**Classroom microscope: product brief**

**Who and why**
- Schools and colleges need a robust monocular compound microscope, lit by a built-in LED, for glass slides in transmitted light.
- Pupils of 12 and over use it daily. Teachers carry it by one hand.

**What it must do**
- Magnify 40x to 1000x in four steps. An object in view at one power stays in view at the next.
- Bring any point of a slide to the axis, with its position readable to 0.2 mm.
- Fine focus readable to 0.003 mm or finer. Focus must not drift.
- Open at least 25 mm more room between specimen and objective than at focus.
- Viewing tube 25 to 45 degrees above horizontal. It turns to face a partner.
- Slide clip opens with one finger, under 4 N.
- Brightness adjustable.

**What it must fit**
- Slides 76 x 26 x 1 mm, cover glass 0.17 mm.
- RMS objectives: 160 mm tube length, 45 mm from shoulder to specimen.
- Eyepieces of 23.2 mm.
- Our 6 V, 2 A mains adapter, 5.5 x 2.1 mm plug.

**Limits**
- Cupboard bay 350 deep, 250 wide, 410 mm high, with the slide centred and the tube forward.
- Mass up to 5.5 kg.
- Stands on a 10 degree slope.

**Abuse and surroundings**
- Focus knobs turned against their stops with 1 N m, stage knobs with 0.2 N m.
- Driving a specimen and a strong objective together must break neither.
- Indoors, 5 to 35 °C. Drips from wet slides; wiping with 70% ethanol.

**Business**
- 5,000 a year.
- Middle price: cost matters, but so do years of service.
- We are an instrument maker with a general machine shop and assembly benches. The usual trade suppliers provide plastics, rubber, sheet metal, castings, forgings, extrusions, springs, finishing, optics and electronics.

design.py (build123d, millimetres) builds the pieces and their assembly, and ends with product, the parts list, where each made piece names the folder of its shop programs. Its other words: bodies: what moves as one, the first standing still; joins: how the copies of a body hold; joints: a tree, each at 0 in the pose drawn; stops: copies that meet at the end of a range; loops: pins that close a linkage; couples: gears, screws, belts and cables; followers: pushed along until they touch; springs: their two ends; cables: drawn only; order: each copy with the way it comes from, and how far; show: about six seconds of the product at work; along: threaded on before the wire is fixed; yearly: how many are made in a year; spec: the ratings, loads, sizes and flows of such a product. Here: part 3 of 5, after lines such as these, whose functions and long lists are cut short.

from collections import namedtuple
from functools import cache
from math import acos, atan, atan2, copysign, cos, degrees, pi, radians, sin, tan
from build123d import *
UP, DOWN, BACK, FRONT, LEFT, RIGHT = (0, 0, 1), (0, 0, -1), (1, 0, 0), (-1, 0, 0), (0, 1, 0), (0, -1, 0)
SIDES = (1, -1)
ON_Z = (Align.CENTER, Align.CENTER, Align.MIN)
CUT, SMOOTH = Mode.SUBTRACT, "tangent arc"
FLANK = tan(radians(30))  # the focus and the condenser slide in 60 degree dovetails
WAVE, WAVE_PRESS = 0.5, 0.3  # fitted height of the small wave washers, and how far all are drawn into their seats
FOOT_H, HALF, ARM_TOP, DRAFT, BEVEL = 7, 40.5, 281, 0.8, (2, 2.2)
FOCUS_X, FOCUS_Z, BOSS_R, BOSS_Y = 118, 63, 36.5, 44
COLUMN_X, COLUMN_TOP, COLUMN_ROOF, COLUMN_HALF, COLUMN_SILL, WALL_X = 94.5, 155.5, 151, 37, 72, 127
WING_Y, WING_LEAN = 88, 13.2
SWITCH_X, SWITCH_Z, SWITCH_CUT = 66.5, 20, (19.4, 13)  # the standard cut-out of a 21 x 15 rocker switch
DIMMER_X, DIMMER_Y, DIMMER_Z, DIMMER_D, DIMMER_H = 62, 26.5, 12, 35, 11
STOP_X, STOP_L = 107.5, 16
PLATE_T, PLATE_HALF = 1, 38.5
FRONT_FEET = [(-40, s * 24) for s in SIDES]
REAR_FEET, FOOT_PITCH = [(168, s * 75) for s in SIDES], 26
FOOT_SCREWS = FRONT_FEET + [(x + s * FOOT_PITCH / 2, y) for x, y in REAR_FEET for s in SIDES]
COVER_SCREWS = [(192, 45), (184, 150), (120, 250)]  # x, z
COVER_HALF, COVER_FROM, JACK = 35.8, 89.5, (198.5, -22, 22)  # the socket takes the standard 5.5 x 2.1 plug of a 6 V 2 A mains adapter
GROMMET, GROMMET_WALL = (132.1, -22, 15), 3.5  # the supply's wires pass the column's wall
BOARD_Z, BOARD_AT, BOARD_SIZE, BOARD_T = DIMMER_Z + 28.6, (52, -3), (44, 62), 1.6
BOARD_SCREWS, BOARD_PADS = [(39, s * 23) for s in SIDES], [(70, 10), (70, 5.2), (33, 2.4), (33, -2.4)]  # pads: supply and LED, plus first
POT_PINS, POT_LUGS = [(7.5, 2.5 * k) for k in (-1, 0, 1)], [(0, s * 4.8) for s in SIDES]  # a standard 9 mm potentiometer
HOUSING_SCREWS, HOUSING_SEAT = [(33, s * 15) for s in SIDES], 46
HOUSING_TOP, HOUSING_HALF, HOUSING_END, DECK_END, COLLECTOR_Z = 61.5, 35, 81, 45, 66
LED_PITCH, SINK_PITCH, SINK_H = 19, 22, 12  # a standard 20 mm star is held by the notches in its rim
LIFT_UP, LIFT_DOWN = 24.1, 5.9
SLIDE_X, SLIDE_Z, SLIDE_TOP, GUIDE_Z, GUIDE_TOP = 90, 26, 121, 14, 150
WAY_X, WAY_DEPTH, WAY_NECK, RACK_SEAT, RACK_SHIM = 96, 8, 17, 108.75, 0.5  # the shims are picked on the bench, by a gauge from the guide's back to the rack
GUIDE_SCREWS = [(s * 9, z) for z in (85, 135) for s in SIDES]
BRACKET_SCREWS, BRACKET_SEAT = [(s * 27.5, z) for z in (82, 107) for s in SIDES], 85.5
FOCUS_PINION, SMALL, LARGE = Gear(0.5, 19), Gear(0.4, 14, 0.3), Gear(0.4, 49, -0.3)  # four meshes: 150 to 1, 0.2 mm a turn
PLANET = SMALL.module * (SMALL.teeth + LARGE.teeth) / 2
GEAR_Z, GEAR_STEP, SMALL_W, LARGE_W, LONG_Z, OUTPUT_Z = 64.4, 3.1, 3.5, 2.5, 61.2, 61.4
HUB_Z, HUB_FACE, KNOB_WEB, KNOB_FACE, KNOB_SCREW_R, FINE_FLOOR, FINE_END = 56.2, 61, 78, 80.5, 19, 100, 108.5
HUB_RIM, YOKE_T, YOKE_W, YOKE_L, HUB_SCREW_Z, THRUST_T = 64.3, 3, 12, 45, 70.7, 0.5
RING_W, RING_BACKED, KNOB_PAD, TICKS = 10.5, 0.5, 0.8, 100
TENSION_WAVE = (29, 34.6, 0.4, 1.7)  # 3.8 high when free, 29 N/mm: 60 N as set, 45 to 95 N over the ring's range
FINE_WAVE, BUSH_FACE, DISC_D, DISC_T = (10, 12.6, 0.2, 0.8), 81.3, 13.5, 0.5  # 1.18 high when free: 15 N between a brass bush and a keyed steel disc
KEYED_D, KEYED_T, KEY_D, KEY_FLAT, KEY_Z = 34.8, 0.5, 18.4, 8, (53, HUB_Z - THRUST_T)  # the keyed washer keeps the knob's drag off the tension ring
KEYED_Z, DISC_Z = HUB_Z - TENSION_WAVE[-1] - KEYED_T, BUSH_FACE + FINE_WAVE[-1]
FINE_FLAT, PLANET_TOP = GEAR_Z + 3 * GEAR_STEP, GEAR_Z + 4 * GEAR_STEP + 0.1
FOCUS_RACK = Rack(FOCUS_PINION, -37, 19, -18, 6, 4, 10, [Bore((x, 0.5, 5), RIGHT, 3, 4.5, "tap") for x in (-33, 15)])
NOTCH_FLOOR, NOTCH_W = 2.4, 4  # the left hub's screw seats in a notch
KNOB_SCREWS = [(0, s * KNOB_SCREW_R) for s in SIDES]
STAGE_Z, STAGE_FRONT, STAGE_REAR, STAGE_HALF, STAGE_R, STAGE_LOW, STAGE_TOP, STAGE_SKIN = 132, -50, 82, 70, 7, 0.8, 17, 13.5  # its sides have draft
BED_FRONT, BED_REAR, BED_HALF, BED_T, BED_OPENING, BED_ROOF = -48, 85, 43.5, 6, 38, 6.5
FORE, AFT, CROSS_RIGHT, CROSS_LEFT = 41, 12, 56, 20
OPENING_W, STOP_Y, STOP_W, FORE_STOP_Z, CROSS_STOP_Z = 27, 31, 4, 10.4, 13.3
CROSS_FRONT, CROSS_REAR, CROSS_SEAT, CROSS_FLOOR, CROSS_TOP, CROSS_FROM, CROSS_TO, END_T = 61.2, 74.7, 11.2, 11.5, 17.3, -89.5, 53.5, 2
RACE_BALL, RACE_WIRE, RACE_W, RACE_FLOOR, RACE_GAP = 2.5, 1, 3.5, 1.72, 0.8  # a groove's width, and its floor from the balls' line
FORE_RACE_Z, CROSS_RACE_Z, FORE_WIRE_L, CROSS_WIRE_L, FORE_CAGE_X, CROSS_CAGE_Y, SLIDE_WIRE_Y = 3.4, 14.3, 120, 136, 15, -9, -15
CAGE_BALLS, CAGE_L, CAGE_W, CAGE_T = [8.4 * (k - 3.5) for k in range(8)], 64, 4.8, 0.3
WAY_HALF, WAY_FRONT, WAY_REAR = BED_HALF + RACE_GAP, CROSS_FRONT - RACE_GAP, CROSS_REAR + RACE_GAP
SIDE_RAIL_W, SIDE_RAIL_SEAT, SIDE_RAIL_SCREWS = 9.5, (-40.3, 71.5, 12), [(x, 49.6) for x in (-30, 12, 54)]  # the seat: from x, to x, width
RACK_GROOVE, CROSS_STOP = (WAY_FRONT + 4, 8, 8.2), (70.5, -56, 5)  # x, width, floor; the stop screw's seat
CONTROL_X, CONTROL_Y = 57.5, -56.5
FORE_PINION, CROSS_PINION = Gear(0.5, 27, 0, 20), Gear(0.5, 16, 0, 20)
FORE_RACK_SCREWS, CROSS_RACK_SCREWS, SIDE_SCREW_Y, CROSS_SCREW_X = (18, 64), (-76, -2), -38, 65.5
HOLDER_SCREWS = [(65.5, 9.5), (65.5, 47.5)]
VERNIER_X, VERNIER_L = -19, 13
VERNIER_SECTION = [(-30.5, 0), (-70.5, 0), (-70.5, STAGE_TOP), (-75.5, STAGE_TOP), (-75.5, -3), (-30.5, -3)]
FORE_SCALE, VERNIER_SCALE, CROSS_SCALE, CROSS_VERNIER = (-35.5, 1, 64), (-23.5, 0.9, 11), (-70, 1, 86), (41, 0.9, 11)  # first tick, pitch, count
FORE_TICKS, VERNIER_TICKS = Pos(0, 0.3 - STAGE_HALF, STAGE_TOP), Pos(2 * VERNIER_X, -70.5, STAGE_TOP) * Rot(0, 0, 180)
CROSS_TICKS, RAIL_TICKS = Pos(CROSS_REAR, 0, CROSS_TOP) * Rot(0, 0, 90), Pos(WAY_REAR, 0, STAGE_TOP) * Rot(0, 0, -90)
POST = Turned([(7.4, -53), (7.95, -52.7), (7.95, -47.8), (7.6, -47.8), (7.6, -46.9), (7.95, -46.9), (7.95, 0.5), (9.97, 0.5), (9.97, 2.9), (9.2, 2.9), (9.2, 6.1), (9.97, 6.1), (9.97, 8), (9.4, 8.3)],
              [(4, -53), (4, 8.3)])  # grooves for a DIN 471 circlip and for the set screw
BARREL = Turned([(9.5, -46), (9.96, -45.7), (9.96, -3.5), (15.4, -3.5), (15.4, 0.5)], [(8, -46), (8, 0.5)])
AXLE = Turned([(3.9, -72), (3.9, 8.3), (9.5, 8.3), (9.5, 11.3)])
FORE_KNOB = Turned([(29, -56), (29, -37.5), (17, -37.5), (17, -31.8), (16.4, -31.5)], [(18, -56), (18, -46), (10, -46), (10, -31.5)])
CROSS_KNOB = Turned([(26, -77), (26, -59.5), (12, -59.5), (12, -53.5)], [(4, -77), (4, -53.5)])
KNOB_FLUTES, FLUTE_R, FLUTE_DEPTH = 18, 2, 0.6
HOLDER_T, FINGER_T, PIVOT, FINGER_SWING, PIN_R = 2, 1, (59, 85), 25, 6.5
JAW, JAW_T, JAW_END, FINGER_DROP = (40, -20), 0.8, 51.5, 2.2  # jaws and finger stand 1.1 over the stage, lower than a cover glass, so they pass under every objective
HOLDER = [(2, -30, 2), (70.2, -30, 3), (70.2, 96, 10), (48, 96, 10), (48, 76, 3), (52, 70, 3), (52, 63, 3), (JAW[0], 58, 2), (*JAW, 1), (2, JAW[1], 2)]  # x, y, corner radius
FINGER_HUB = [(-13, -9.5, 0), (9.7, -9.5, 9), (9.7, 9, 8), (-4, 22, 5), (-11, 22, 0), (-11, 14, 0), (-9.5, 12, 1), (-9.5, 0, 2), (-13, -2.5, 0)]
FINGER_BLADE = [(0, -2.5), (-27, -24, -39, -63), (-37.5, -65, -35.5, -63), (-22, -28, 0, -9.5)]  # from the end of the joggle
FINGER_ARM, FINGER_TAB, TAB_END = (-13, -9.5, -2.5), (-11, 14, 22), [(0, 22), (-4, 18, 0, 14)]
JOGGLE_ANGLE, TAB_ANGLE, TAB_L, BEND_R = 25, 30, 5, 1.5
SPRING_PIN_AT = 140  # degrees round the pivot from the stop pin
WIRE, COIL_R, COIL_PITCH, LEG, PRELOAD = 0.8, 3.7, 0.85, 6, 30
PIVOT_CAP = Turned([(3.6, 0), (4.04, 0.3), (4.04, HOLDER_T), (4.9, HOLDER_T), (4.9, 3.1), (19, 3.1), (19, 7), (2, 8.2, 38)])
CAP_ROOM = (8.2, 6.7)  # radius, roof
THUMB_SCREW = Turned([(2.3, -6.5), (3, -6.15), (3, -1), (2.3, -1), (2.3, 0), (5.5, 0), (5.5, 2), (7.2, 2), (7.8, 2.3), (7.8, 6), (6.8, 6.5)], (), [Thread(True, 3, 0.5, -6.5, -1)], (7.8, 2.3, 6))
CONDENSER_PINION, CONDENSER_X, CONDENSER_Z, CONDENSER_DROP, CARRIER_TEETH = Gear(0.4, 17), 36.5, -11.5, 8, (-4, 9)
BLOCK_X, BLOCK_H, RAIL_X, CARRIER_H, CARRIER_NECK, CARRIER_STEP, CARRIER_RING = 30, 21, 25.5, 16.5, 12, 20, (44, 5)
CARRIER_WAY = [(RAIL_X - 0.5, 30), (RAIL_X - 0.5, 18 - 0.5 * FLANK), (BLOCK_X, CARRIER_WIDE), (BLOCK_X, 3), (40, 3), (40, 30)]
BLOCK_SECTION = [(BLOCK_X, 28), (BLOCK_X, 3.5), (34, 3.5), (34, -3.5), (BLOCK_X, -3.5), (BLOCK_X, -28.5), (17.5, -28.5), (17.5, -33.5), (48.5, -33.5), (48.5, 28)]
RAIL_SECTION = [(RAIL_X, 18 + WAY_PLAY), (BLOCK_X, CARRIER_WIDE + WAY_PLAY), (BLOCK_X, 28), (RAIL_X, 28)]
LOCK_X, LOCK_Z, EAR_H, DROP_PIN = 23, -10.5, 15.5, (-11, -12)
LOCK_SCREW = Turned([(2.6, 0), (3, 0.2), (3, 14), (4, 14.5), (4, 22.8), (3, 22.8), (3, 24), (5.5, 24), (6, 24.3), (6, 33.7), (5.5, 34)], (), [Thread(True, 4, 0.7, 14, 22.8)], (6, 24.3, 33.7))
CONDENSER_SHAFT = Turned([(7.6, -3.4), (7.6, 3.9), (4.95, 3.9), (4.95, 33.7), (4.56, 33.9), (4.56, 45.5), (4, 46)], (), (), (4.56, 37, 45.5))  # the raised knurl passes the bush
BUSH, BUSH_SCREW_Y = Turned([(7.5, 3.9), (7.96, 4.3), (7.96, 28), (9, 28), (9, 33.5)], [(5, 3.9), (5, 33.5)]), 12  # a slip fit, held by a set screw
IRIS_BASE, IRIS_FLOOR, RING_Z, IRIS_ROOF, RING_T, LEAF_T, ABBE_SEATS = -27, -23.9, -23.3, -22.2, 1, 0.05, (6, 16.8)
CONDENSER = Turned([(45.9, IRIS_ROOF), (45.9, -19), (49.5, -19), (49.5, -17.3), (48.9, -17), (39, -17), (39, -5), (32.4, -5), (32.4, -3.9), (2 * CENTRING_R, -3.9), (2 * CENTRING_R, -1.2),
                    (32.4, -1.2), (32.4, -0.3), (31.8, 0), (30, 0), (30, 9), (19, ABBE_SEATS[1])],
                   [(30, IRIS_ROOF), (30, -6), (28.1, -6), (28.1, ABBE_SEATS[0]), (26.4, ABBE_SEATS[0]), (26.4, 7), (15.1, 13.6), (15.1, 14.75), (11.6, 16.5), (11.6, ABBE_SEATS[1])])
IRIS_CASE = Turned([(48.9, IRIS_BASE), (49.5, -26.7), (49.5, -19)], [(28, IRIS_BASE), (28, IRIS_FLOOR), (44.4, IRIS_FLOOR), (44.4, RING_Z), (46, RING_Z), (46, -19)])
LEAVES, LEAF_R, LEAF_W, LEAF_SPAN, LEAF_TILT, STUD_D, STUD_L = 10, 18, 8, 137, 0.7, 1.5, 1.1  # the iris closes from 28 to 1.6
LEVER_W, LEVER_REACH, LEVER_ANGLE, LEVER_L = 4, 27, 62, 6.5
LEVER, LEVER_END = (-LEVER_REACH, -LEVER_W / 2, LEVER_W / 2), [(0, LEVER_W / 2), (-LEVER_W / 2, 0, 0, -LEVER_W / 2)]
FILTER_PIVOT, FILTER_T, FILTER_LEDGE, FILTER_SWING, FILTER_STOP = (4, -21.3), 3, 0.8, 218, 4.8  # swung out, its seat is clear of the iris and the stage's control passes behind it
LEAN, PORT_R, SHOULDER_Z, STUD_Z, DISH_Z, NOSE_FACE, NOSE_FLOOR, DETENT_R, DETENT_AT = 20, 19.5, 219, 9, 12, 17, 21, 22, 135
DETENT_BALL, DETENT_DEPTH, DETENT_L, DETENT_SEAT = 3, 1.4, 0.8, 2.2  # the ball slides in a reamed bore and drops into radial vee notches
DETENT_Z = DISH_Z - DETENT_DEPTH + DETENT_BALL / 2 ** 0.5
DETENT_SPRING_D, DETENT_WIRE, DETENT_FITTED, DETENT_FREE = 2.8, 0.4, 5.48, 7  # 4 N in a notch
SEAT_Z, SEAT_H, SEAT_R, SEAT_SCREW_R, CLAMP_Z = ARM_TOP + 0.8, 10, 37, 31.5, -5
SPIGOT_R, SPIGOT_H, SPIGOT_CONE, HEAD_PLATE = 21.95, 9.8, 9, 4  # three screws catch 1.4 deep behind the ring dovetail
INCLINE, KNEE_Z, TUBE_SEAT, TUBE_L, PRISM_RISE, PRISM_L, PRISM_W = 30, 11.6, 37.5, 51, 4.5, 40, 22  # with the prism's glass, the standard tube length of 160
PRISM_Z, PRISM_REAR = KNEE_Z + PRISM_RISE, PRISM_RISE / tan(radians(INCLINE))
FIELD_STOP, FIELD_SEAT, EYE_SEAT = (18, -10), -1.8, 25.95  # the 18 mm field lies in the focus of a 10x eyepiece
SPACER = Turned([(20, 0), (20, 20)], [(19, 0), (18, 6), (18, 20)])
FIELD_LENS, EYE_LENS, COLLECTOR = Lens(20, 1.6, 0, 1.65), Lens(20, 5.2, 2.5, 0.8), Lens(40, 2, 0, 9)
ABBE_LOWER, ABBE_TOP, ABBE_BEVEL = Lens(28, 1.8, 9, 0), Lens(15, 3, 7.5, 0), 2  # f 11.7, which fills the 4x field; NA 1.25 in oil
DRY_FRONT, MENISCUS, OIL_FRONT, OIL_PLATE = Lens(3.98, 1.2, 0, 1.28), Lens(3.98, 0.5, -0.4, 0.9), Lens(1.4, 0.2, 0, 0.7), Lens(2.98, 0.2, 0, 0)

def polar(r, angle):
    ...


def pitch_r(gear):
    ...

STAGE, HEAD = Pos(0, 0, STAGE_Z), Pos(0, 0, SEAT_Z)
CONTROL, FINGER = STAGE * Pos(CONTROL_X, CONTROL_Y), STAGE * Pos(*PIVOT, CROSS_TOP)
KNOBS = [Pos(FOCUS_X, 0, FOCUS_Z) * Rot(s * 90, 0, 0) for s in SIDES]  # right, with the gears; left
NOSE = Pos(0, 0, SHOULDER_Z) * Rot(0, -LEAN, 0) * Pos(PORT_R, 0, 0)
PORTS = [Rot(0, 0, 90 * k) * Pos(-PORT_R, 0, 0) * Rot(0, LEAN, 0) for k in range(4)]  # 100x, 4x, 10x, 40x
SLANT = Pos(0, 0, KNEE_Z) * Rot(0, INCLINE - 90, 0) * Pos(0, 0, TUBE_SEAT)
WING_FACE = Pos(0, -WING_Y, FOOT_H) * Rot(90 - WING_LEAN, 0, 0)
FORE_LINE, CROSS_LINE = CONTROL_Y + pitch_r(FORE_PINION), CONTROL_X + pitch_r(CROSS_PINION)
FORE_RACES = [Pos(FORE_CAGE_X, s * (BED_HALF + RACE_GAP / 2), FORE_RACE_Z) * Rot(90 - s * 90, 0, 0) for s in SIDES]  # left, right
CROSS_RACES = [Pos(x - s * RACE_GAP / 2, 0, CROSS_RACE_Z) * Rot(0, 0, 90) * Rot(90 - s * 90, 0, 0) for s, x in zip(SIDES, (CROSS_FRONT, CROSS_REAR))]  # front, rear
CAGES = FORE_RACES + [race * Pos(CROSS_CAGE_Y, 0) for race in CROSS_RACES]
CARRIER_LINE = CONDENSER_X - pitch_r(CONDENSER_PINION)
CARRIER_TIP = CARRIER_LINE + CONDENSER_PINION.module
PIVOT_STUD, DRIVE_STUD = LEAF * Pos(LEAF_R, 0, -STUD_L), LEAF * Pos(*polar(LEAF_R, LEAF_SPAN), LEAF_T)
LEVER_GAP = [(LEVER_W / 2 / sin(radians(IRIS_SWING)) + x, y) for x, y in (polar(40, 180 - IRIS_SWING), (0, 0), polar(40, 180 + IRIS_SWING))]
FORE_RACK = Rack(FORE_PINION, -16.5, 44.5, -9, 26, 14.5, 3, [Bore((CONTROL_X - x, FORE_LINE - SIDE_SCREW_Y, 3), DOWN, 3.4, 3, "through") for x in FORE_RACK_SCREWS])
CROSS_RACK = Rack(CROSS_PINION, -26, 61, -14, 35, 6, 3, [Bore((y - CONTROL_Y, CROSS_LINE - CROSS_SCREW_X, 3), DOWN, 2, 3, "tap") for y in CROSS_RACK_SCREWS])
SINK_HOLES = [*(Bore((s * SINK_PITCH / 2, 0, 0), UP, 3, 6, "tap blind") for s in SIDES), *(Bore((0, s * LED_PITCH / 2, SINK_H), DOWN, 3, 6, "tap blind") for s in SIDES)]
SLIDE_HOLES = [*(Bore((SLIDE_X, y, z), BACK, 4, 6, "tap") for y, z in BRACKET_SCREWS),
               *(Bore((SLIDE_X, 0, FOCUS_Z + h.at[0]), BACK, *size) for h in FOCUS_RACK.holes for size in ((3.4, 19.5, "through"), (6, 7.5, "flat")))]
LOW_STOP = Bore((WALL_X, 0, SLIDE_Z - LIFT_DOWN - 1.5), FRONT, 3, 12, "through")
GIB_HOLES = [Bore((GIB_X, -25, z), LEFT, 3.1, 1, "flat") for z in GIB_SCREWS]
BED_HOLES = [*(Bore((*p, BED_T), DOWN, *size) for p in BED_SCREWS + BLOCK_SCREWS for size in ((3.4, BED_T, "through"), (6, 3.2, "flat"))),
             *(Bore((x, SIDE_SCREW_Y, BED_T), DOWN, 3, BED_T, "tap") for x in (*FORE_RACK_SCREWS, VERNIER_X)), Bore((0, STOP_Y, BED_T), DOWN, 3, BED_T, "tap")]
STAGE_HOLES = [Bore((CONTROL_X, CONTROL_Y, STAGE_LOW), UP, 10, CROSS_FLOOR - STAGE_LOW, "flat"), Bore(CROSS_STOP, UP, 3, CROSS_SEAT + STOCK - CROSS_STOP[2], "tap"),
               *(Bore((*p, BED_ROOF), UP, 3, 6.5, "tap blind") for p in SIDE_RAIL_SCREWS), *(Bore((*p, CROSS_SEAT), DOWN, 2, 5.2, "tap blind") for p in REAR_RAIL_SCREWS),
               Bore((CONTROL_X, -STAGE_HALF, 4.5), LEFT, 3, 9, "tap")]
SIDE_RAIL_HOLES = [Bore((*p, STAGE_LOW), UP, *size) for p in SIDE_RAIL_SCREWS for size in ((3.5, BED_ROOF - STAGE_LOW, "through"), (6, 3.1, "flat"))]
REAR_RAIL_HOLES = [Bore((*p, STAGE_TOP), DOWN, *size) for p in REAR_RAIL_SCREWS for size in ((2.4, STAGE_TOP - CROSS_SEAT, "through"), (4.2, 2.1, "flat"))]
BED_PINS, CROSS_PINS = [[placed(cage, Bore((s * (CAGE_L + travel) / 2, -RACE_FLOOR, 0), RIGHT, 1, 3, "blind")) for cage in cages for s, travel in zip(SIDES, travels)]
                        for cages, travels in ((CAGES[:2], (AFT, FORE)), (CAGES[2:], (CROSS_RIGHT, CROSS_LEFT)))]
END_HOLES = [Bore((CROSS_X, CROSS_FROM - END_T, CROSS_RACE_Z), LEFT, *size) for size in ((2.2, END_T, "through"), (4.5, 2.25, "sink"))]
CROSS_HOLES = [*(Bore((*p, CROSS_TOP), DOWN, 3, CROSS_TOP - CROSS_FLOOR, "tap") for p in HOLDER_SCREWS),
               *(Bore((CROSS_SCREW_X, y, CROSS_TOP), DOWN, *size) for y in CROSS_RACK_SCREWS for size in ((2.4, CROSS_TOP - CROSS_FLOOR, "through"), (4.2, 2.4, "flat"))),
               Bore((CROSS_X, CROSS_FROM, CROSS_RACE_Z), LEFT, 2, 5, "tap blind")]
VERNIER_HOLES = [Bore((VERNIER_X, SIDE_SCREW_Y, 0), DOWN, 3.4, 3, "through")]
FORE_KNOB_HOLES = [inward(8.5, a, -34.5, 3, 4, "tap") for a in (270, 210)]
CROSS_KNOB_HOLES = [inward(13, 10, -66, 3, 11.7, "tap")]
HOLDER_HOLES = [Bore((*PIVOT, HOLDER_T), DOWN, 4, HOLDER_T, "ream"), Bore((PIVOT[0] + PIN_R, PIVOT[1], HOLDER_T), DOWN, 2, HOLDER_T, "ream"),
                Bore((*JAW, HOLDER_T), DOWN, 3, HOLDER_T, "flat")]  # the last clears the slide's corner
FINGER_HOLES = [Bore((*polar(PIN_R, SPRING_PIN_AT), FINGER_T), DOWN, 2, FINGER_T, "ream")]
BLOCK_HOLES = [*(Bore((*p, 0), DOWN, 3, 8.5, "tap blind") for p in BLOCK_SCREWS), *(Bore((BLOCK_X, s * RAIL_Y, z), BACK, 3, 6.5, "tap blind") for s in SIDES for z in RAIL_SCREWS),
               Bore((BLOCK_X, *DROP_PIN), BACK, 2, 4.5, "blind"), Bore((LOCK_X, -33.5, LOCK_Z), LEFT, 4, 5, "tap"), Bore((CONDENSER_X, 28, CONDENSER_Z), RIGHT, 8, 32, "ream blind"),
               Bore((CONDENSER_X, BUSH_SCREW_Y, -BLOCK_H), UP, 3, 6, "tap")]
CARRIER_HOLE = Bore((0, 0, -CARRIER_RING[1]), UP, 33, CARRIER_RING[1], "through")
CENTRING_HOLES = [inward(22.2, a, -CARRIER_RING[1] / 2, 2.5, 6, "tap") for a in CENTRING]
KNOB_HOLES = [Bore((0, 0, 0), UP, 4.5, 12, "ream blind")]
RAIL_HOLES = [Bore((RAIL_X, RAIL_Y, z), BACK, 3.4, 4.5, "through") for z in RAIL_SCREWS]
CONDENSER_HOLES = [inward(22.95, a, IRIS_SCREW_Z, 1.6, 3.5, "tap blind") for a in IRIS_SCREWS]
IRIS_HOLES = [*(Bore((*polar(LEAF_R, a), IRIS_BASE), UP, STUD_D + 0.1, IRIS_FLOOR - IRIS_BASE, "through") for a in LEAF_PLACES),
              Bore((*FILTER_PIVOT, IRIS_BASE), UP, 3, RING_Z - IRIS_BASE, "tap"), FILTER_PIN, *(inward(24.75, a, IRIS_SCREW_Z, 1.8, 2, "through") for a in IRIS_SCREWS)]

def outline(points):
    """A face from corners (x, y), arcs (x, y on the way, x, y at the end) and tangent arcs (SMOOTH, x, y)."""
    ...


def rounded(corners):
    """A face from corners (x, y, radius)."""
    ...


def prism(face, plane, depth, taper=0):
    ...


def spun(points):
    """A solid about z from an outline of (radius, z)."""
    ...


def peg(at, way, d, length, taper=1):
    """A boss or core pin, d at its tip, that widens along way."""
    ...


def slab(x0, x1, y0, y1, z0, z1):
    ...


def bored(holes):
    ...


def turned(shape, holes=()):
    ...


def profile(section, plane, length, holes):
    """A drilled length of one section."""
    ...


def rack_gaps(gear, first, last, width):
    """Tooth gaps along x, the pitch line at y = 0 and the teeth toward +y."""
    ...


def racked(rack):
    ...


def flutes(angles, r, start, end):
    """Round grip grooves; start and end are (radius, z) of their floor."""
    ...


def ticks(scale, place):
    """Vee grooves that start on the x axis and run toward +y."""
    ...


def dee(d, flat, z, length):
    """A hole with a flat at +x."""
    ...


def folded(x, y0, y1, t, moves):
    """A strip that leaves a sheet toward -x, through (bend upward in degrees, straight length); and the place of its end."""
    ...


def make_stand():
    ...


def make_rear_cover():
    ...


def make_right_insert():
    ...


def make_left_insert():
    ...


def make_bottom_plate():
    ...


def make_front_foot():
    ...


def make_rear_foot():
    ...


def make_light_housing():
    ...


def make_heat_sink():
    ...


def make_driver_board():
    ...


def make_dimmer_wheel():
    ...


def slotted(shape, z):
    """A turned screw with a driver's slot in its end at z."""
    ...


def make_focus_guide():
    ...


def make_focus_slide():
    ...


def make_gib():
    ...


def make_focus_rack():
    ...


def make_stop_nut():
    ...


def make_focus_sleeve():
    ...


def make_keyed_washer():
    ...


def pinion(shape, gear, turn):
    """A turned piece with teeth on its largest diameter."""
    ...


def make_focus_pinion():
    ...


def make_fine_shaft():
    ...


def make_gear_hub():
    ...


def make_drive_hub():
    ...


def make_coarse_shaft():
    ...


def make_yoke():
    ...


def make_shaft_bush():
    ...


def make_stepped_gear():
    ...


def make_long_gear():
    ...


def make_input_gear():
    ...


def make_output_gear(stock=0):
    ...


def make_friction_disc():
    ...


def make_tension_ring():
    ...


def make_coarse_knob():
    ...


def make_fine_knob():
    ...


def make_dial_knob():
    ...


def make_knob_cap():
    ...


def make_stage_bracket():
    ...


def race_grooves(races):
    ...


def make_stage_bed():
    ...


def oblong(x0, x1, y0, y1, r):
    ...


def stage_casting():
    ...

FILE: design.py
def make_stage_plate():
    with BuildPart() as plate:
        add(stage_casting())
        split(bisect_by=Plane.XY.offset(STAGE_TOP), keep=Keep.BOTTOM)
        add([slab(-100, 100, -WAY_HALF, WAY_HALF, 0, BED_ROOF), slab(WAY_FRONT, 100, -100, 100, CROSS_SEAT, STAGE_TOP)], mode=CUT)
        with BuildSketch():  # the side rail's seat
            (x0, x1, width), y = SIDE_RAIL_SEAT, WAY_HALF + SIDE_RAIL_W / 2
            SlotCenterPoint(((x0 + x1) / 2, y), (x1, y), width)
        extrude(amount=BED_ROOF, mode=CUT)
        add(race_grooves(FORE_RACES + CROSS_RACES[:1]), mode=CUT)
        with Locations((RACK_GROOVE[0], 0, RACK_GROOVE[2])):
            Box(RACK_GROOVE[1], 200, 4, align=ON_Z, mode=CUT)
        with BuildSketch():  # the stop screw's groove
            SlotCenterPoint(((FORE - AFT) / 2, STOP_Y), (FORE - 0.5, STOP_Y), STOP_W)
        extrude(amount=FORE_STOP_Z, mode=CUT)
        add(bored(STAGE_HOLES), mode=CUT)
        add(ticks(FORE_SCALE, FORE_TICKS), mode=CUT)
    return plate.part


def make_side_rail():
    with BuildPart() as rail:
        add(slab(FORE_CAGE_X - FORE_WIRE_L / 2, FORE_CAGE_X + FORE_WIRE_L / 2, WAY_HALF, WAY_HALF + SIDE_RAIL_W, STAGE_LOW, BED_ROOF))
        add(race_grooves(FORE_RACES[:1]) + bored(SIDE_RAIL_HOLES), mode=CUT)
    return rail.part


def make_rear_rail():
    with BuildPart() as rail:
        add(prism(oblong(STAGE_FRONT, STAGE_REAR, -STAGE_HALF, STAGE_HALF, STAGE_R), Plane.XY.offset(CROSS_SEAT), STAGE_TOP - CROSS_SEAT))
        split(bisect_by=Plane.YZ.offset(WAY_REAR))
        add(race_grooves(CROSS_RACES[1:]) + bored(REAR_RAIL_HOLES), mode=CUT)
        add(ticks(CROSS_VERNIER, RAIL_TICKS), mode=CUT)
    return rail.part


def race_wire(length):
    with BuildPart() as part:
        Cylinder(RACE_WIRE / 2, length, rotation=(0, 90, 0))
    return part.part


def make_fore_wire():
    return race_wire(FORE_WIRE_L)


def make_cross_wire():
    return race_wire(CROSS_WIRE_L)


def make_ball_cage():
    with BuildPart() as cage:
        with BuildSketch():
            RectangleRounded(CAGE_L, CAGE_W, 1)
            with Locations(*[(x, 0) for x in CAGE_BALLS]):
                Circle(RACE_BALL / 2 + 0.05, mode=CUT)
        extrude(amount=CAGE_T)
    return cage.part


def make_cross_slide():
    with BuildPart() as slide:
        add(slab(CROSS_FRONT, CROSS_REAR, CROSS_FROM, CROSS_TO, CROSS_FLOOR, CROSS_TOP))
        add(race_grooves(CROSS_RACES), mode=CUT)
        add(bored(CROSS_HOLES + CROSS_PINS), mode=CUT)
        x, y, _ = CROSS_STOP
        with BuildSketch():  # the stop screw's groove
            SlotCenterPoint((x, y + (CROSS_RIGHT - CROSS_LEFT) / 2), (x, y + CROSS_RIGHT - 0.5), STOP_W)
        extrude(amount=CROSS_STOP_Z, mode=CUT)
        add(ticks(CROSS_SCALE, CROSS_TICKS), mode=CUT)
    return slide.part


def make_end_plate():
    with BuildPart() as plate:
        add(slab(CROSS_FRONT, CROSS_REAR, CROSS_FROM - END_T, CROSS_FROM, CROSS_FLOOR, CROSS_TOP))
        add(bored(END_HOLES), mode=CUT)
    return plate.part


def make_vernier():
    with BuildPart() as vernier:
        add(profile(VERNIER_SECTION, Plane.YZ.offset(VERNIER_X - VERNIER_L / 2), VERNIER_L, VERNIER_HOLES))
        add(ticks(VERNIER_SCALE, VERNIER_TICKS), mode=CUT)
    return vernier.part


def make_fore_rack():
    return racked(FORE_RACK)


def make_cross_rack():
    return racked(CROSS_RACK)


def make_control_post():
    return turned(POST)


def make_control_barrel():
    return pinion(BARREL, FORE_PINION, 90)


def make_control_axle():
    return pinion(AXLE, CROSS_PINION, -1)


def fluted_bar(shape):
    """The extruded section of a stage knob."""
    with BuildSketch() as section:
        Circle(shape.outside[0][0] / 2)
        with PolarLocations(shape.outside[0][0] / 2 + FLUTE_R - FLUTE_DEPTH, KNOB_FLUTES):
            Circle(FLUTE_R, mode=CUT)
    return section.face()


def stage_knob(shape, holes):
    floor = shape.outside[0][0] / 2 - FLUTE_DEPTH
    with BuildPart() as knob:
        add(turned(shape, holes))
        add(flutes(range(0, 360, 360 // KNOB_FLUTES), FLUTE_R, (floor, shape.outside[0][1]), (floor, shape.outside[1][1])), mode=CUT)
    return knob.part


def make_fore_knob():
    return stage_knob(FORE_KNOB, FORE_KNOB_HOLES)


def make_cross_knob():
    return stage_knob(CROSS_KNOB, CROSS_KNOB_HOLES)


def holder_blank():
    with BuildSketch() as blank:
        add(rounded(HOLDER))
        with Locations(*HOLDER_SCREWS):
            Circle(1.6, mode=CUT)
    return blank.face()


def make_slide_holder():
    with BuildPart() as holder:
        extrude(holder_blank(), HOLDER_T)
        add(slab(0, JAW_END, -100, 100, JAW_T, HOLDER_T), mode=CUT)
        add(bored(HOLDER_HOLES), mode=CUT)
    return holder.part


def finger_hub():
    with BuildSketch() as hub:
        add(rounded(FINGER_HUB))
        Circle(2.5, mode=CUT)
        SlotArc(Edge.make_circle(PIN_R, start_angle=2.2, end_angle=FINGER_SWING - 2.2), 2.5, mode=CUT)  # its ends meet the stop pin
    return hub.face()


def joggle():
    """The finger steps down from the holder to the stage."""
    angle = radians(JOGGLE_ANGLE)
    return [(-JOGGLE_ANGLE, (FINGER_DROP - (2 * BEND_R + FINGER_T) * (1 - cos(angle))) / sin(angle)), (JOGGLE_ANGLE, 1)]


def make_finger():
    with BuildPart() as finger:
        extrude(finger_hub(), FINGER_T)
        for root, moves, end in ((FINGER_ARM, joggle(), FINGER_BLADE), (FINGER_TAB, [(TAB_ANGLE, TAB_L)], TAB_END)):
            strip, place = folded(*root, FINGER_T, moves)
            add([strip, prism(outline(end), place, FINGER_T)])
        add(bored(FINGER_HOLES), mode=CUT)
    return finger.part


def spring_wrap():
    """Where the finger's spring leaves its first leg, and how far it is wound, in degrees: each leg lies on a pin."""
    lead = degrees(acos((COIL_R + 1 + WIRE / 2) / PIN_R))
    return SPRING_PIN_AT + lead, 1080 - SPRING_PIN_AT - 2 * lead


def spring_path():
    start, wrap = spring_wrap()
    with BuildLine() as path:
        coil = Helix(COIL_PITCH, COIL_PITCH * wrap / 360, COIL_R)
        Line(coil @ 0 - (coil % 0) * LEG, coil @ 0)
        Line(coil @ 1, coil @ 1 + (coil % 1) * LEG)
    return Rot(0, 0, start) * path.wire()


def make_finger_spring():
    path = spring_path()
    with BuildPart() as spring:
        with BuildSketch(Plane(path @ 0, z_dir=path % 0)):
            Circle(WIRE / 2)
        sweep(path=path)
    return spring.part


def make_pivot_cap():
    with BuildPart() as cap:
        add(turned(PIVOT_CAP))
        add(Pos(0, 0, CAP_ROOM[1] - 4) * ring(4.9, 2 * CAP_ROOM[0], 4), mode=CUT)
    return cap.part


def make_thumb_screw():
    return turned(THUMB_SCREW)


# ---- Condenser and iris

def make_condenser_block():
    with BuildPart() as block:
        add(profile(BLOCK_SECTION, Plane.XY.offset(-BLOCK_H), BLOCK_H, BLOCK_HOLES))
        add(slab(0, BLOCK_X, -100, 0, -BLOCK_H, -EAR_H), mode=CUT)  # below the lock screw's ear
    return block.part


def make_condenser_rail():
    return profile(RAIL_SECTION, Plane.XY.offset(-BLOCK_H), BLOCK_H, RAIL_HOLES)


def carrier_casting():
    """A ring, tied by two ribs to a wall that carries the dovetail and the rack."""
    neck = CARRIER_NECK + 0.15
    walls = [(RAIL_X - 0.3, BLOCK_X + 0.6, -21.3, 21.3), (BLOCK_X, CARRIER_TIP + 0.6, -3.6, 3.6), *((CARRIER_STEP, RAIL_X + 1, s * 9, s * neck) for s in SIDES)]
    with BuildPart() as casting:
        add(peg(CARRIER_HOLE.at, UP, *CARRIER_RING, 2))
        add(prism(oblong(15, RAIL_X + 1, -neck, neck, 0.5), Plane.XY, -CARRIER_RING[1], 1))
        add([prism(oblong(*wall, 0.5), Plane.XY, -CARRIER_H, 1) for wall in walls])
        add(peg(CARRIER_HOLE.at, UP, 31.6, CARRIER_RING[1], 4), mode=CUT)
    return casting.part


def make_condenser_carrier():
    with BuildPart() as carrier:
        add(carrier_casting())
        split(bisect_by=Plane.YZ.offset(CARRIER_TIP), keep=Keep.BOTTOM)
        extrude([outline([(x, s * y) for x, y in CARRIER_WAY]) for s in SIDES], -CARRIER_H, mode=CUT)
        add(bored([CARRIER_HOLE, *CENTRING_HOLES]), mode=CUT)
        with BuildSketch(Plane.YZ.offset(BLOCK_X)):  # the stop pin's groove
            SlotCenterPoint((DROP_PIN[0], DROP_PIN[1] + CONDENSER_DROP / 2 - 0.5), (DROP_PIN[0], DROP_PIN[1] + CONDENSER_DROP - 0.5), 3)
        extrude(amount=-2.2, mode=CUT)
        add([Plane((CARRIER_LINE, -4, CONDENSER_Z), UP, LEFT) * gap for gap in rack_gaps(CONDENSER_PINION, *CARRIER_TEETH, 8)], mode=CUT)
    return carrier.part


def make_lock_screw():
    return slotted(LOCK_SCREW, LOCK_SCREW.outside[-1][1])


def make_condenser_pinion():
    return pinion(CONDENSER_SHAFT, CONDENSER_PINION, 180)


def make_pinion_bush():
    return turned(BUSH)


def condenser_knob_moulding():
    with BuildPart() as knob:
        add(spun([(2, 0), (6, 0), (5.6, 17.5), (5.1, 18), (0, 18), (0, 12), (1.8, 12)]))
        add(flutes(range(0, 360, 15), 0.5, (5.6, 1.5), (5.2, 19)), mode=CUT)
        with BuildSketch(Plane.XY.offset(18)):
            Circle(4.2)
            Rectangle(10, 1.2, 45, mode=CUT)
            Rectangle(10, 1.2, -45, mode=CUT)
        extrude(amount=-3, mode=CUT)
    return knob.part


def make_condenser_knob():
    with BuildPart() as knob:
        add(condenser_knob_moulding())
        add(bored(KNOB_HOLES), mode=CUT)
    return knob.part


def make_condenser_barrel():
    return turned(CONDENSER, CONDENSER_HOLES)


def make_iris_case():
    with BuildPart() as case:
        add(turned(IRIS_CASE, IRIS_HOLES))
        add(prism(outline(LEVER_GAP), Plane.XY.offset(RING_Z), 5), mode=CUT)
    return case.part

def leaf_blank():
    with BuildSketch() as blank:
        SlotArc(Edge.make_circle(LEAF_R, end_angle=LEAF_SPAN), LEAF_W)
    return blank.face()


def make_iris_leaf():
    return prism(leaf_blank(), Plane.XY, LEAF_T)


def make_leaf_stud():
    return spun([(0, 0), (STUD_D / 2, 0), (STUD_D / 2, STUD_L), (0, STUD_L)])


def iris_ring_blank():
    with BuildSketch() as blank:
        Circle(22.9)
        Rectangle(LEVER_REACH, LEVER_W, align=(Align.MAX, Align.CENTER))
        Circle(13, mode=CUT)
        with PolarLocations(16.9, LEAVES, degrees(atan2(DRIVE_STUD.position.Y, DRIVE_STUD.position.X))):
            SlotCenterToCenter(3, STUD_D + 0.1, mode=CUT)
    return blank.face()


def make_iris_ring():
    with BuildPart() as part:
        extrude(iris_ring_blank(), RING_T)
        strip, place = folded(*LEVER, RING_T, [(-LEVER_ANGLE, LEVER_L)])
        add([strip, prism(outline(LEVER_END), place, RING_T)])
    return part.part


def make_filter_ring():
    with BuildPart() as part:  # takes a standard 32 mm filter, up to 2 thick
        add(spun([(15, 0), (22.1, 0), (22.3, FILTER_T), (16.25, FILTER_T), (16.15, FILTER_LEDGE), (15, FILTER_LEDGE)]))
        add([peg((*FILTER_PIVOT, 0), UP, 7.5, FILTER_T), peg((0, 19.5, -3.5), UP, 2.6, 3.5, 2)])
        with BuildSketch(Plane.XY.shift_origin((*FILTER_PIVOT, 0))):  # the stop pin's way, from the rim on one side of the pivot to the other
            SlotArc(Edge.make_circle(FILTER_STOP, start_angle=2.4, end_angle=FILTER_SWING - 2.4), 2.4, rotation=180)
            Circle(1.6)
        extrude(amount=FILTER_T, mode=CUT)
        with Locations(FILTER_PIVOT):  # the washer's seat
            Cylinder(3.9, WAVE, align=ON_Z, mode=CUT)
    return part.part


# ---- Bought parts

def ring(bore, d, height):
    return spun([(bore / 2, 0), (d / 2, 0), (d / 2, height), (bore / 2, height)])


@cache
def make_screw(name):
    """By its standard and size, such as ISO4762 M3x8."""
    standard, size = name.split()
    d, length = map(float, size.lstrip("M").split("x"))
    r, socket = d / 2, {2: 1.9, 3: 2.75, 4: 3.5}.get(d)
    pan, dome = {1.6: (1.6, 1.3), 2: (2, 1.6), 2.5: (2.5, 2.1), 2.9: (2.75, 2.4), 3: (2.8, 2.4), 4: (4, 3.1)}[d]
    heads = {"ISO4762": [(r, 0), (socket, 0), (socket, d)], "ISO10642": [(r, -0.62 * d), (1.12 * d, 0)], "ISO4026": [(r, 0)]}
    head = heads.get(standard, [(r, 0), (pan, 0), (pan, 0.45 * dome), (0.57 * pan, dome)])
    with BuildPart() as screw:
        add(spun([(0, -length), (r - 0.12 * d, -length), (r, 0.12 * d - length), *head, (0, head[-1][1])]))
        with BuildSketch(Plane.XY.offset(head[-1][1])):
            if standard in heads:
                RegularPolygon({"ISO4762": 0.4, "ISO10642": 0.33, "ISO4026": 0.25}[standard] * d, 6, major_radius=False)
            else:
                Rectangle(d, d / 4)
                Rectangle(d / 4, d)
        extrude(amount=-0.45 * d, mode=CUT)
    return screw.part


def make_nut(d, flats, height):
    with BuildPart() as nut:
        with BuildSketch():
            RegularPolygon(flats / 2, 6, major_radius=False)
            Circle(d / 2, mode=CUT)
        extrude(amount=height)
    return nut.part


def make_circlip(groove, t):
    with BuildPart() as clip:
        with BuildSketch():
            with Locations((0, 0.3)):
                Circle(groove / 2 + 1.2)
            with Locations((0, -groove / 2 - 0.5)):
                RectangleRounded(6.6, 4.6, 1)
                Rectangle(1.8, 6, mode=CUT)
            Circle(groove / 2, mode=CUT)
            with Locations(*[(s * 2.1, -groove / 2 - 1.6) for s in SIDES]):
                Circle(0.6, mode=CUT)
        extrude(amount=t)
    return clip.part


def make_dowel(d, length):
    return spun([(0, 0), (0.4 * d, 0), (d / 2, 0.1 * d), (d / 2, length - 0.1 * d), (0.4 * d, length), (0, length)])


def make_ball(d):
    return spun([(0, -d / 2), (d / 2, 0, 0, d / 2)])


def make_spring_pin(d, length):
    with BuildPart() as pin:
        add(spun([(0.3 * d, 0), (0.4 * d, 0), (d / 2, -0.2 * d), (d / 2, 0.2 * d - length), (0.4 * d, -length), (0.3 * d, -length)]))
        Box(0.12 * d, d, 3 * length, align=(Align.CENTER, Align.MAX, Align.CENTER), mode=CUT)
    return pin.part


def make_grommet():
    return spun([(2.5, -1.8), (6, -1.8), (6, 0), (4, 0), (4, GROMMET_WALL), (6, GROMMET_WALL), (6, GROMMET_WALL + 1.8), (2.5, GROMMET_WALL + 1.8)])


def make_wave_washer(bore, d, t, height):
    """At its fitted height, drawn a little into both seats."""
    wave = (height - t) / 2
    rims = [Edge.make_spline([(*polar(r, a), wave + (wave + WAVE_PRESS / 2) * cos(radians(3 * a))) for a in range(0, 360, 10)], periodic=True) for r in (bore / 2, d / 2)]
    with BuildPart() as washer:
        extrude(Face.make_surface_from_curves(*rims), amount=t, dir=UP)
    return washer.part


def sunk(lens, sag, d):
    """How far a curved face keeps the lens's rim off a shoulder of diameter d."""
    big = (lens.d ** 2 / 4 + sag * sag) / (2 * sag)
    return copysign((big * big - d * d / 4) ** 0.5, sag) - big + sag


def make_lens(lens):
    r = lens.d / 2
    lower = (r / 2, -sunk(lens, lens.below, r), r, 0) if lens.below else (r, 0)
    upper = (r / 2, lens.edge + sunk(lens, lens.above, r), 0, lens.edge + lens.above) if lens.above else (0, lens.edge)
    return spun([(0, -lens.below), lower, (r, lens.edge), upper])


def make_oil_front_lens():
    with BuildPart() as lens:
        add(make_lens(OIL_PLATE))
        add(make_lens(OIL_FRONT))
    return lens.part


def make_top_lens():
    with BuildPart() as lens:
        add(make_lens(ABBE_TOP))
        chamfer(lens.faces().sort_by(Axis.Z)[-1].edges(), ABBE_BEVEL)
    return lens.part


def make_prism():
    front, (run, rise) = PRISM_REAR - PRISM_L, polar(PRISM_L / 2, 90 - INCLINE)
    return prism(outline([(PRISM_REAR, 0), (front + run, rise), (front, 0)]), Plane.XZ.offset(-PRISM_W / 2), PRISM_W)


def make_led():
    with BuildPart() as led:
        add(spun([(0, 0), (10, 0), (10, 1.6), (4, 1.6), (4, 4), (2.8, 4), (2, 6, 0, 6.8)]))
        with PolarLocations(LED_PITCH / 2, 6, 90):
            Cylinder(1.6, 4, mode=CUT)
    return led.part


def make_jack():
    with BuildPart() as jack:
        add(spun([(0, -9), (3.25, -9), (3.25, -8), (4, -8), (4, 0), (5, 0), (5, 2), (2.8, 2), (2.8, -7), (1, -7), (1, 1), (0, 1)]))
        with Locations(*[(0, s * 2.5, -11) for s in SIDES]):
            Box(2, 0.5, 4)
    return jack.part


def make_switch_housing():
    with BuildPart() as housing:
        Box(21, 15, 2, align=ON_Z)
        fillet(housing.edges().filter_by(Axis.Z), 1)
        chamfer(housing.faces().sort_by(Axis.Z)[-1].edges(), 0.5)
        with Locations((0, 0, -12.5)):
            Box(18.9, 12.7, 12.5, align=ON_Z)
        for s in SIDES:  # snap wedges
            extrude(Plane.XZ * outline([(s * 9.4, -1.4), (s * 10.15, -2.9), (s * 9.4, -8)]), 2.9, both=True)
        with Locations((0, 0, -4.6)):
            Box(16.9, 11.3, 10, align=ON_Z, mode=CUT)
        with Locations((0, 0, 1)):
            Cylinder(0.65, 12.2, rotation=(90, 0, 0), mode=CUT)
        with Locations((0, 0, -20), (7, 0, -20)):
            Box(0.8, 4.8, 7.5, align=ON_Z)
    return housing.part


def make_switch_rocker():
    with BuildPart() as rocker:
        with BuildSketch(Plane.XZ):
            Circle(8.3)
            Polygon((0, 1.3), (-8.3, 2.8), (-8.3, -2), (8.3, -2), (8.3, 2.8), align=None, mode=Mode.INTERSECT)
        extrude(amount=5.5, both=True)
        Cylinder(0.6, 12.1, rotation=(90, 0, 0))
    return rocker.part


def make_pot_body():
    with BuildPart() as body:
        Box(10.6, 9.5, 10, align=ON_Z)
        Cylinder(3.5, 15, align=ON_Z)
        with Locations((5.6, 0, 5)):
            Box(4.5, 8.5, 1.6)
        with Locations(*[(*p, -3.5) for p in POT_PINS + POT_LUGS]):
            Box(0.4, 0.8, 8.5, align=ON_Z)
        with Locations((0, 0, 8)):
            Cylinder(3.06, 10, align=ON_Z, mode=CUT)
    return body.part


def make_pot_shaft():
    with BuildPart() as shaft:
        add(dee(6, 1.5, 18, 7))
        with Locations((0, 0, 8.2)):
            Cylinder(3, 9.8, align=ON_Z)
    return shaft.part


def on(hole, sunk_by=0):
    """The place of a screw in a hole."""
    return Location(Plane(hole.at, z_dir=-Vector(hole.way))) * Pos(0, 0, -sunk_by)


def facing(at, way):
    return Location(Plane(at, z_dir=way))


def screws(name, places, frame=Location()):
    return [frame * place * make_screw(name) for place in places]


def copies(piece, places):
    return [place * piece for place in places]


def wire_places(races, shift):
    """Two wires to a groove: the inner grooves, shifted along, and then the outer ones."""
    y, z = RACE_FLOOR - RACE_WIRE / 2, (RACE_W - RACE_WIRE) / 2
    return [STAGE * race * Pos(x, side * y, s * z) for side, x in ((-1, shift), (1, 0)) for race in races for s in SIDES]


def seated(lens, z, shoulder):
    return Pos(0, 0, z + sunk(lens, lens.below, shoulder))


def at_z(z):
    return Pos(0, 0, z)


GEARS, TURN_OVER = KNOBS[0], Rot(180, 0, 0)
X100, X4, X10, X40 = [NOSE * port for port in PORTS]
EYE = HEAD * SLANT * at_z(TUBE_L)
SPACER_Z = FIELD_SEAT + FIELD_LENS.edge + sunk(FIELD_LENS, FIELD_LENS.above, SPACER.inside[0][0])
CLAMP_R = SPIGOT_R - (SPIGOT_CONE + CLAMP_Z - 1.52) * FLANK
DETENT = NOSE * Pos(*polar(DETENT_R, DETENT_AT), DETENT_Z)
DETENT_SPRING = DETENT * at_z((DETENT_BALL ** 2 / 4 - (DETENT_SPRING_D / 2 - DETENT_WIRE) ** 2) ** 0.5)
CONDENSER_DRIVE = STAGE * Pos(CONDENSER_X, 0, CONDENSER_Z) * Rot(-90, 0, 0)
LOCK = STAGE * Pos(LOCK_X, -CARRIER_NECK, LOCK_Z) * Rot(90, 0, 0) * Rot(0, 0, -45)
FILTER = STAGE * Pos(*FILTER_PIVOT, IRIS_BASE - FILTER_T)
SPRING = FINGER * at_z(HOLDER_T + FINGER_T + 0.65)
SWITCH = Pos(SWITCH_X, 1 - HALF, SWITCH_Z) * Rot(90, 0, 0) * Rot(0, 0, 180)
BOARD = at_z(BOARD_Z) * TURN_OVER
POT = BOARD * Pos(DIMMER_X, -DIMMER_Y, BOARD_T)
LED = at_z(FOOT_H + PLATE_T + SINK_H)

if __name__ == "__main__":
    assembly = Compound(children=[
        Location() * make_stand(),  # Stand-1
        Location() * make_rear_cover(),  # Rear cover-1
        *screws("ISO7045 M3x8", [facing((x + 2, 0, z), BACK) for x, z in COVER_SCREWS]),  # Cover screw
        WING_FACE * make_right_insert(),  # Right insert-1
        Pos(0, WING_Y, FOOT_H) * Rot(WING_LEAN - 90, 0, 0) * make_left_insert(),  # Left insert-1
        at_z(FOOT_H) * make_bottom_plate(),  # Bottom plate-1
        *copies(make_front_foot(), [Pos(x, y) * Rot(0, 0, 35 if y > 0 else -35) for x, y in FRONT_FEET]),  # Front foot
        *copies(make_rear_foot(), [Pos(*p) for p in REAR_FEET]),  # Rear foot
        *screws("ISO7045 M3x10", [facing((*p, 4), DOWN) for p in FOOT_SCREWS]),  # Foot screw
        Location() * make_light_housing(),  # Light housing-1
        *screws("TAPPING 2.9x13", [facing((*p, HOUSING_SEAT), DOWN) for p in HOUSING_SCREWS]),  # Housing screw
        at_z(COLLECTOR_Z) * make_lens(COLLECTOR),  # Collector lens-1
        at_z(FOOT_H + PLATE_T) * make_heat_sink(),  # Heat sink-1
        LED * make_led(),  # LED-1
        *screws("ISO7045 M3x6", [on(h, -PLATE_T if h.way == UP else -1.6) for h in SINK_HOLES], at_z(FOOT_H + PLATE_T)),  # Sink screw
        BOARD * make_driver_board(),  # Driver board-1
        *screws("ISO7045 M3x8", [Pos(*p, BOARD_T) for p in BOARD_SCREWS], BOARD),  # Board screw
        POT * make_pot_body(),  # Potentiometer body-1
        POT * make_pot_shaft(),  # Potentiometer shaft-1
        Pos(DIMMER_X, DIMMER_Y, DIMMER_Z) * make_dimmer_wheel(),  # Dimmer wheel-1
        SWITCH * make_switch_housing(),  # Switch housing-1
        SWITCH * at_z(1) * Rot(0, -10, 0) * make_switch_rocker(),  # Switch rocker-1
        facing(JACK, BACK) * make_jack(),  # Power socket-1
        facing((JACK[0] - 2, *JACK[1:]), FRONT) * make_nut(8, 13, 4),  # Socket nut-1
        facing(GROMMET, FRONT) * make_grommet(),  # Grommet-1
        Location() * make_focus_guide(),  # Focus guide-1
        *screws("ISO4762 M4x16", [facing((137, y, z), BACK) for y, z in GUIDE_SCREWS]),  # Guide screw
        Location() * make_gib(),  # Gib-1
        *screws("ISO4026 M3x8", [on(h, -7) for h in GIB_HOLES]),  # Gib screw
        on(LOW_STOP) * make_spring_pin(3, 16),  # Low stop pin-1
        Pos(STOP_X, 0, SLIDE_TOP + LIFT_UP + STOP_L) * make_screw("ISO4026 M4x16"),  # Stop screw-1
        Pos(STOP_X, 0, COLUMN_TOP) * make_stop_nut(),  # Stop nut-1
        Location() * make_focus_slide(),  # Focus slide-1
        Location(Plane((FOCUS_X - pitch_r(FOCUS_PINION), -5, FOCUS_Z), UP, LEFT)) * make_focus_rack(),  # Focus rack-1
        *copies(ring(3.1, 6, RACK_SHIM), [facing((RACK_SEAT, 0, FOCUS_Z + h.at[0]), BACK) for h in FOCUS_RACK.holes]),  # Rack shim
        *screws("ISO4762 M3x16", [on(h, h.depth) for h in SLIDE_HOLES if h.kind == "flat"]),  # Focus rack screw
        *copies(make_focus_sleeve(), KNOBS),  # Focus sleeve
        GEARS * make_focus_pinion(),  # Focus pinion-1
        GEARS * make_fine_shaft(),  # Fine shaft-1
        *copies(make_tension_ring(), [GEARS * at_z(BOSS_Y + RING_BACKED), KNOBS[1] * at_z(BOSS_Y)]),  # Tension ring
        GEARS * at_z(KEYED_Z) * make_keyed_washer(),  # Keyed washer-1
        GEARS * at_z(KEYED_Z + KEYED_T) * make_wave_washer(*TENSION_WAVE),  # Tension washer-1
        GEARS * make_gear_hub(),  # Gear hub-1
        GEARS * make_coarse_shaft(),  # Coarse shaft-1
        GEARS * make_yoke(),  # Yoke-1
        GEARS * Pos(PLANET, 0, HUB_Z + 0.2) * make_dowel(3, 24),  # Planet pin-1
        GEARS * at_z(OUTPUT_Z) * make_output_gear(),  # Output gear-1
        GEARS * Pos(PLANET, 0, LONG_Z) * Rot(0, 0, 180) * make_long_gear(),  # Long gear-1
        *copies(make_stepped_gear(), [GEARS * Pos(x, 0, GEAR_Z + k * GEAR_STEP) for x, k in ((PLANET, 2), (0, 1))]),  # Stepped gear
        GEARS * at_z(FINE_FLAT) * make_input_gear(),  # Input gear-1
        KNOBS[1] * make_drive_hub(),  # Drive hub-1
        KNOBS[1] * facing((NOTCH_FLOOR + 6, 0, HUB_SCREW_Z), BACK) * make_screw("ISO4026 M4x6"),  # Hub screw-1
        KNOBS[1] * at_z(KEY_Z[1]) * ring(12.1, 18, THRUST_T),  # Hub shim-1
        *copies(make_coarse_knob(), KNOBS),  # Coarse knob
        *screws("ISO7045 M3x25", [frame * Pos(*p, KNOB_FACE + KNOB_PAD) for frame in KNOBS for p in KNOB_SCREWS]),  # Knob screw
        *copies(make_shaft_bush(), KNOBS),  # Shaft bush
        *copies(make_wave_washer(*FINE_WAVE), [frame * at_z(BUSH_FACE) for frame in KNOBS]),  # Fine washer
        *copies(make_friction_disc(), [frame * at_z(DISC_Z) for frame in KNOBS]),  # Friction disc
        GEARS * make_dial_knob(),  # Dial knob-1
        KNOBS[1] * make_fine_knob(),  # Fine knob-1
        *copies(make_nut(3, 5.5, 4), [frame * at_z(FINE_FLOOR) for frame in KNOBS]),  # Fine nut
        *copies(make_knob_cap(), [frame * at_z(FINE_END - 1.5) for frame in KNOBS]),  # Knob cap
        Location() * make_stage_bracket(),  # Stage bracket-1
        *screws("ISO4762 M4x10", [facing((BRACKET_SEAT, y, z), FRONT) for y, z in BRACKET_SCREWS]),  # Bracket screw
        STAGE * make_stage_bed(),  # Stage bed-1
        *screws("ISO4762 M3x10", [on(h, h.depth) for h in BED_HOLES if h.kind == "flat"], STAGE),  # Bed screw
        STAGE * make_stage_plate(),  # Stage plate-1
        STAGE * facing((0, STOP_Y, 0), DOWN) * make_screw("ISO4762 M3x10"),  # Fore travel screw-1
        STAGE * facing(CROSS_STOP, DOWN) * make_screw("ISO4762 M3x8"),  # Cross travel screw-1
        STAGE * make_side_rail(),  # Side rail-1
        *screws("ISO4762 M3x8", [on(h, h.depth) for h in SIDE_RAIL_HOLES if h.kind == "flat"], STAGE),  # Side rail screw
        STAGE * make_rear_rail(),  # Rear rail-1
        *screws("ISO4762 M2x8", [on(h, h.depth) for h in REAR_RAIL_HOLES if h.kind == "flat"], STAGE),  # Rear rail screw
        *copies(make_fore_wire(), wire_places(FORE_RACES, 0)),  # Fore wire
        *copies(make_cross_wire(), wire_places(CROSS_RACES, SLIDE_WIRE_Y)),  # Cross wire
        *copies(make_ball_cage(), [STAGE * cage * Rot(90, 0, 0) * at_z(-CAGE_T / 2) for cage in CAGES]),  # Ball cage
        *copies(make_ball(RACE_BALL), [STAGE * cage * Pos(x, 0) for cage in CAGES for x in CAGE_BALLS]),  # Stage ball
        *copies(make_spring_pin(1, 4), [STAGE * on(h, -1.2) for h in BED_PINS + CROSS_PINS]),  # Cage pin
        STAGE * make_vernier(),  # Vernier-1
        STAGE * Pos(CONTROL_X, FORE_LINE, -FORE_RACK.width) * Rot(0, 0, 180) * make_fore_rack(),  # Fore rack-1
        *screws("ISO7045 M3x8", [facing((x, SIDE_SCREW_Y, -FORE_RACK.width), DOWN) for x in (*FORE_RACK_SCREWS, VERNIER_X)], STAGE),  # Side screw
        STAGE * make_cross_slide(),  # Cross slide-1
        STAGE * make_end_plate(),  # End plate-1
        STAGE * on(END_HOLES[0]) * make_screw("ISO10642 M2x6"),  # End screw-1
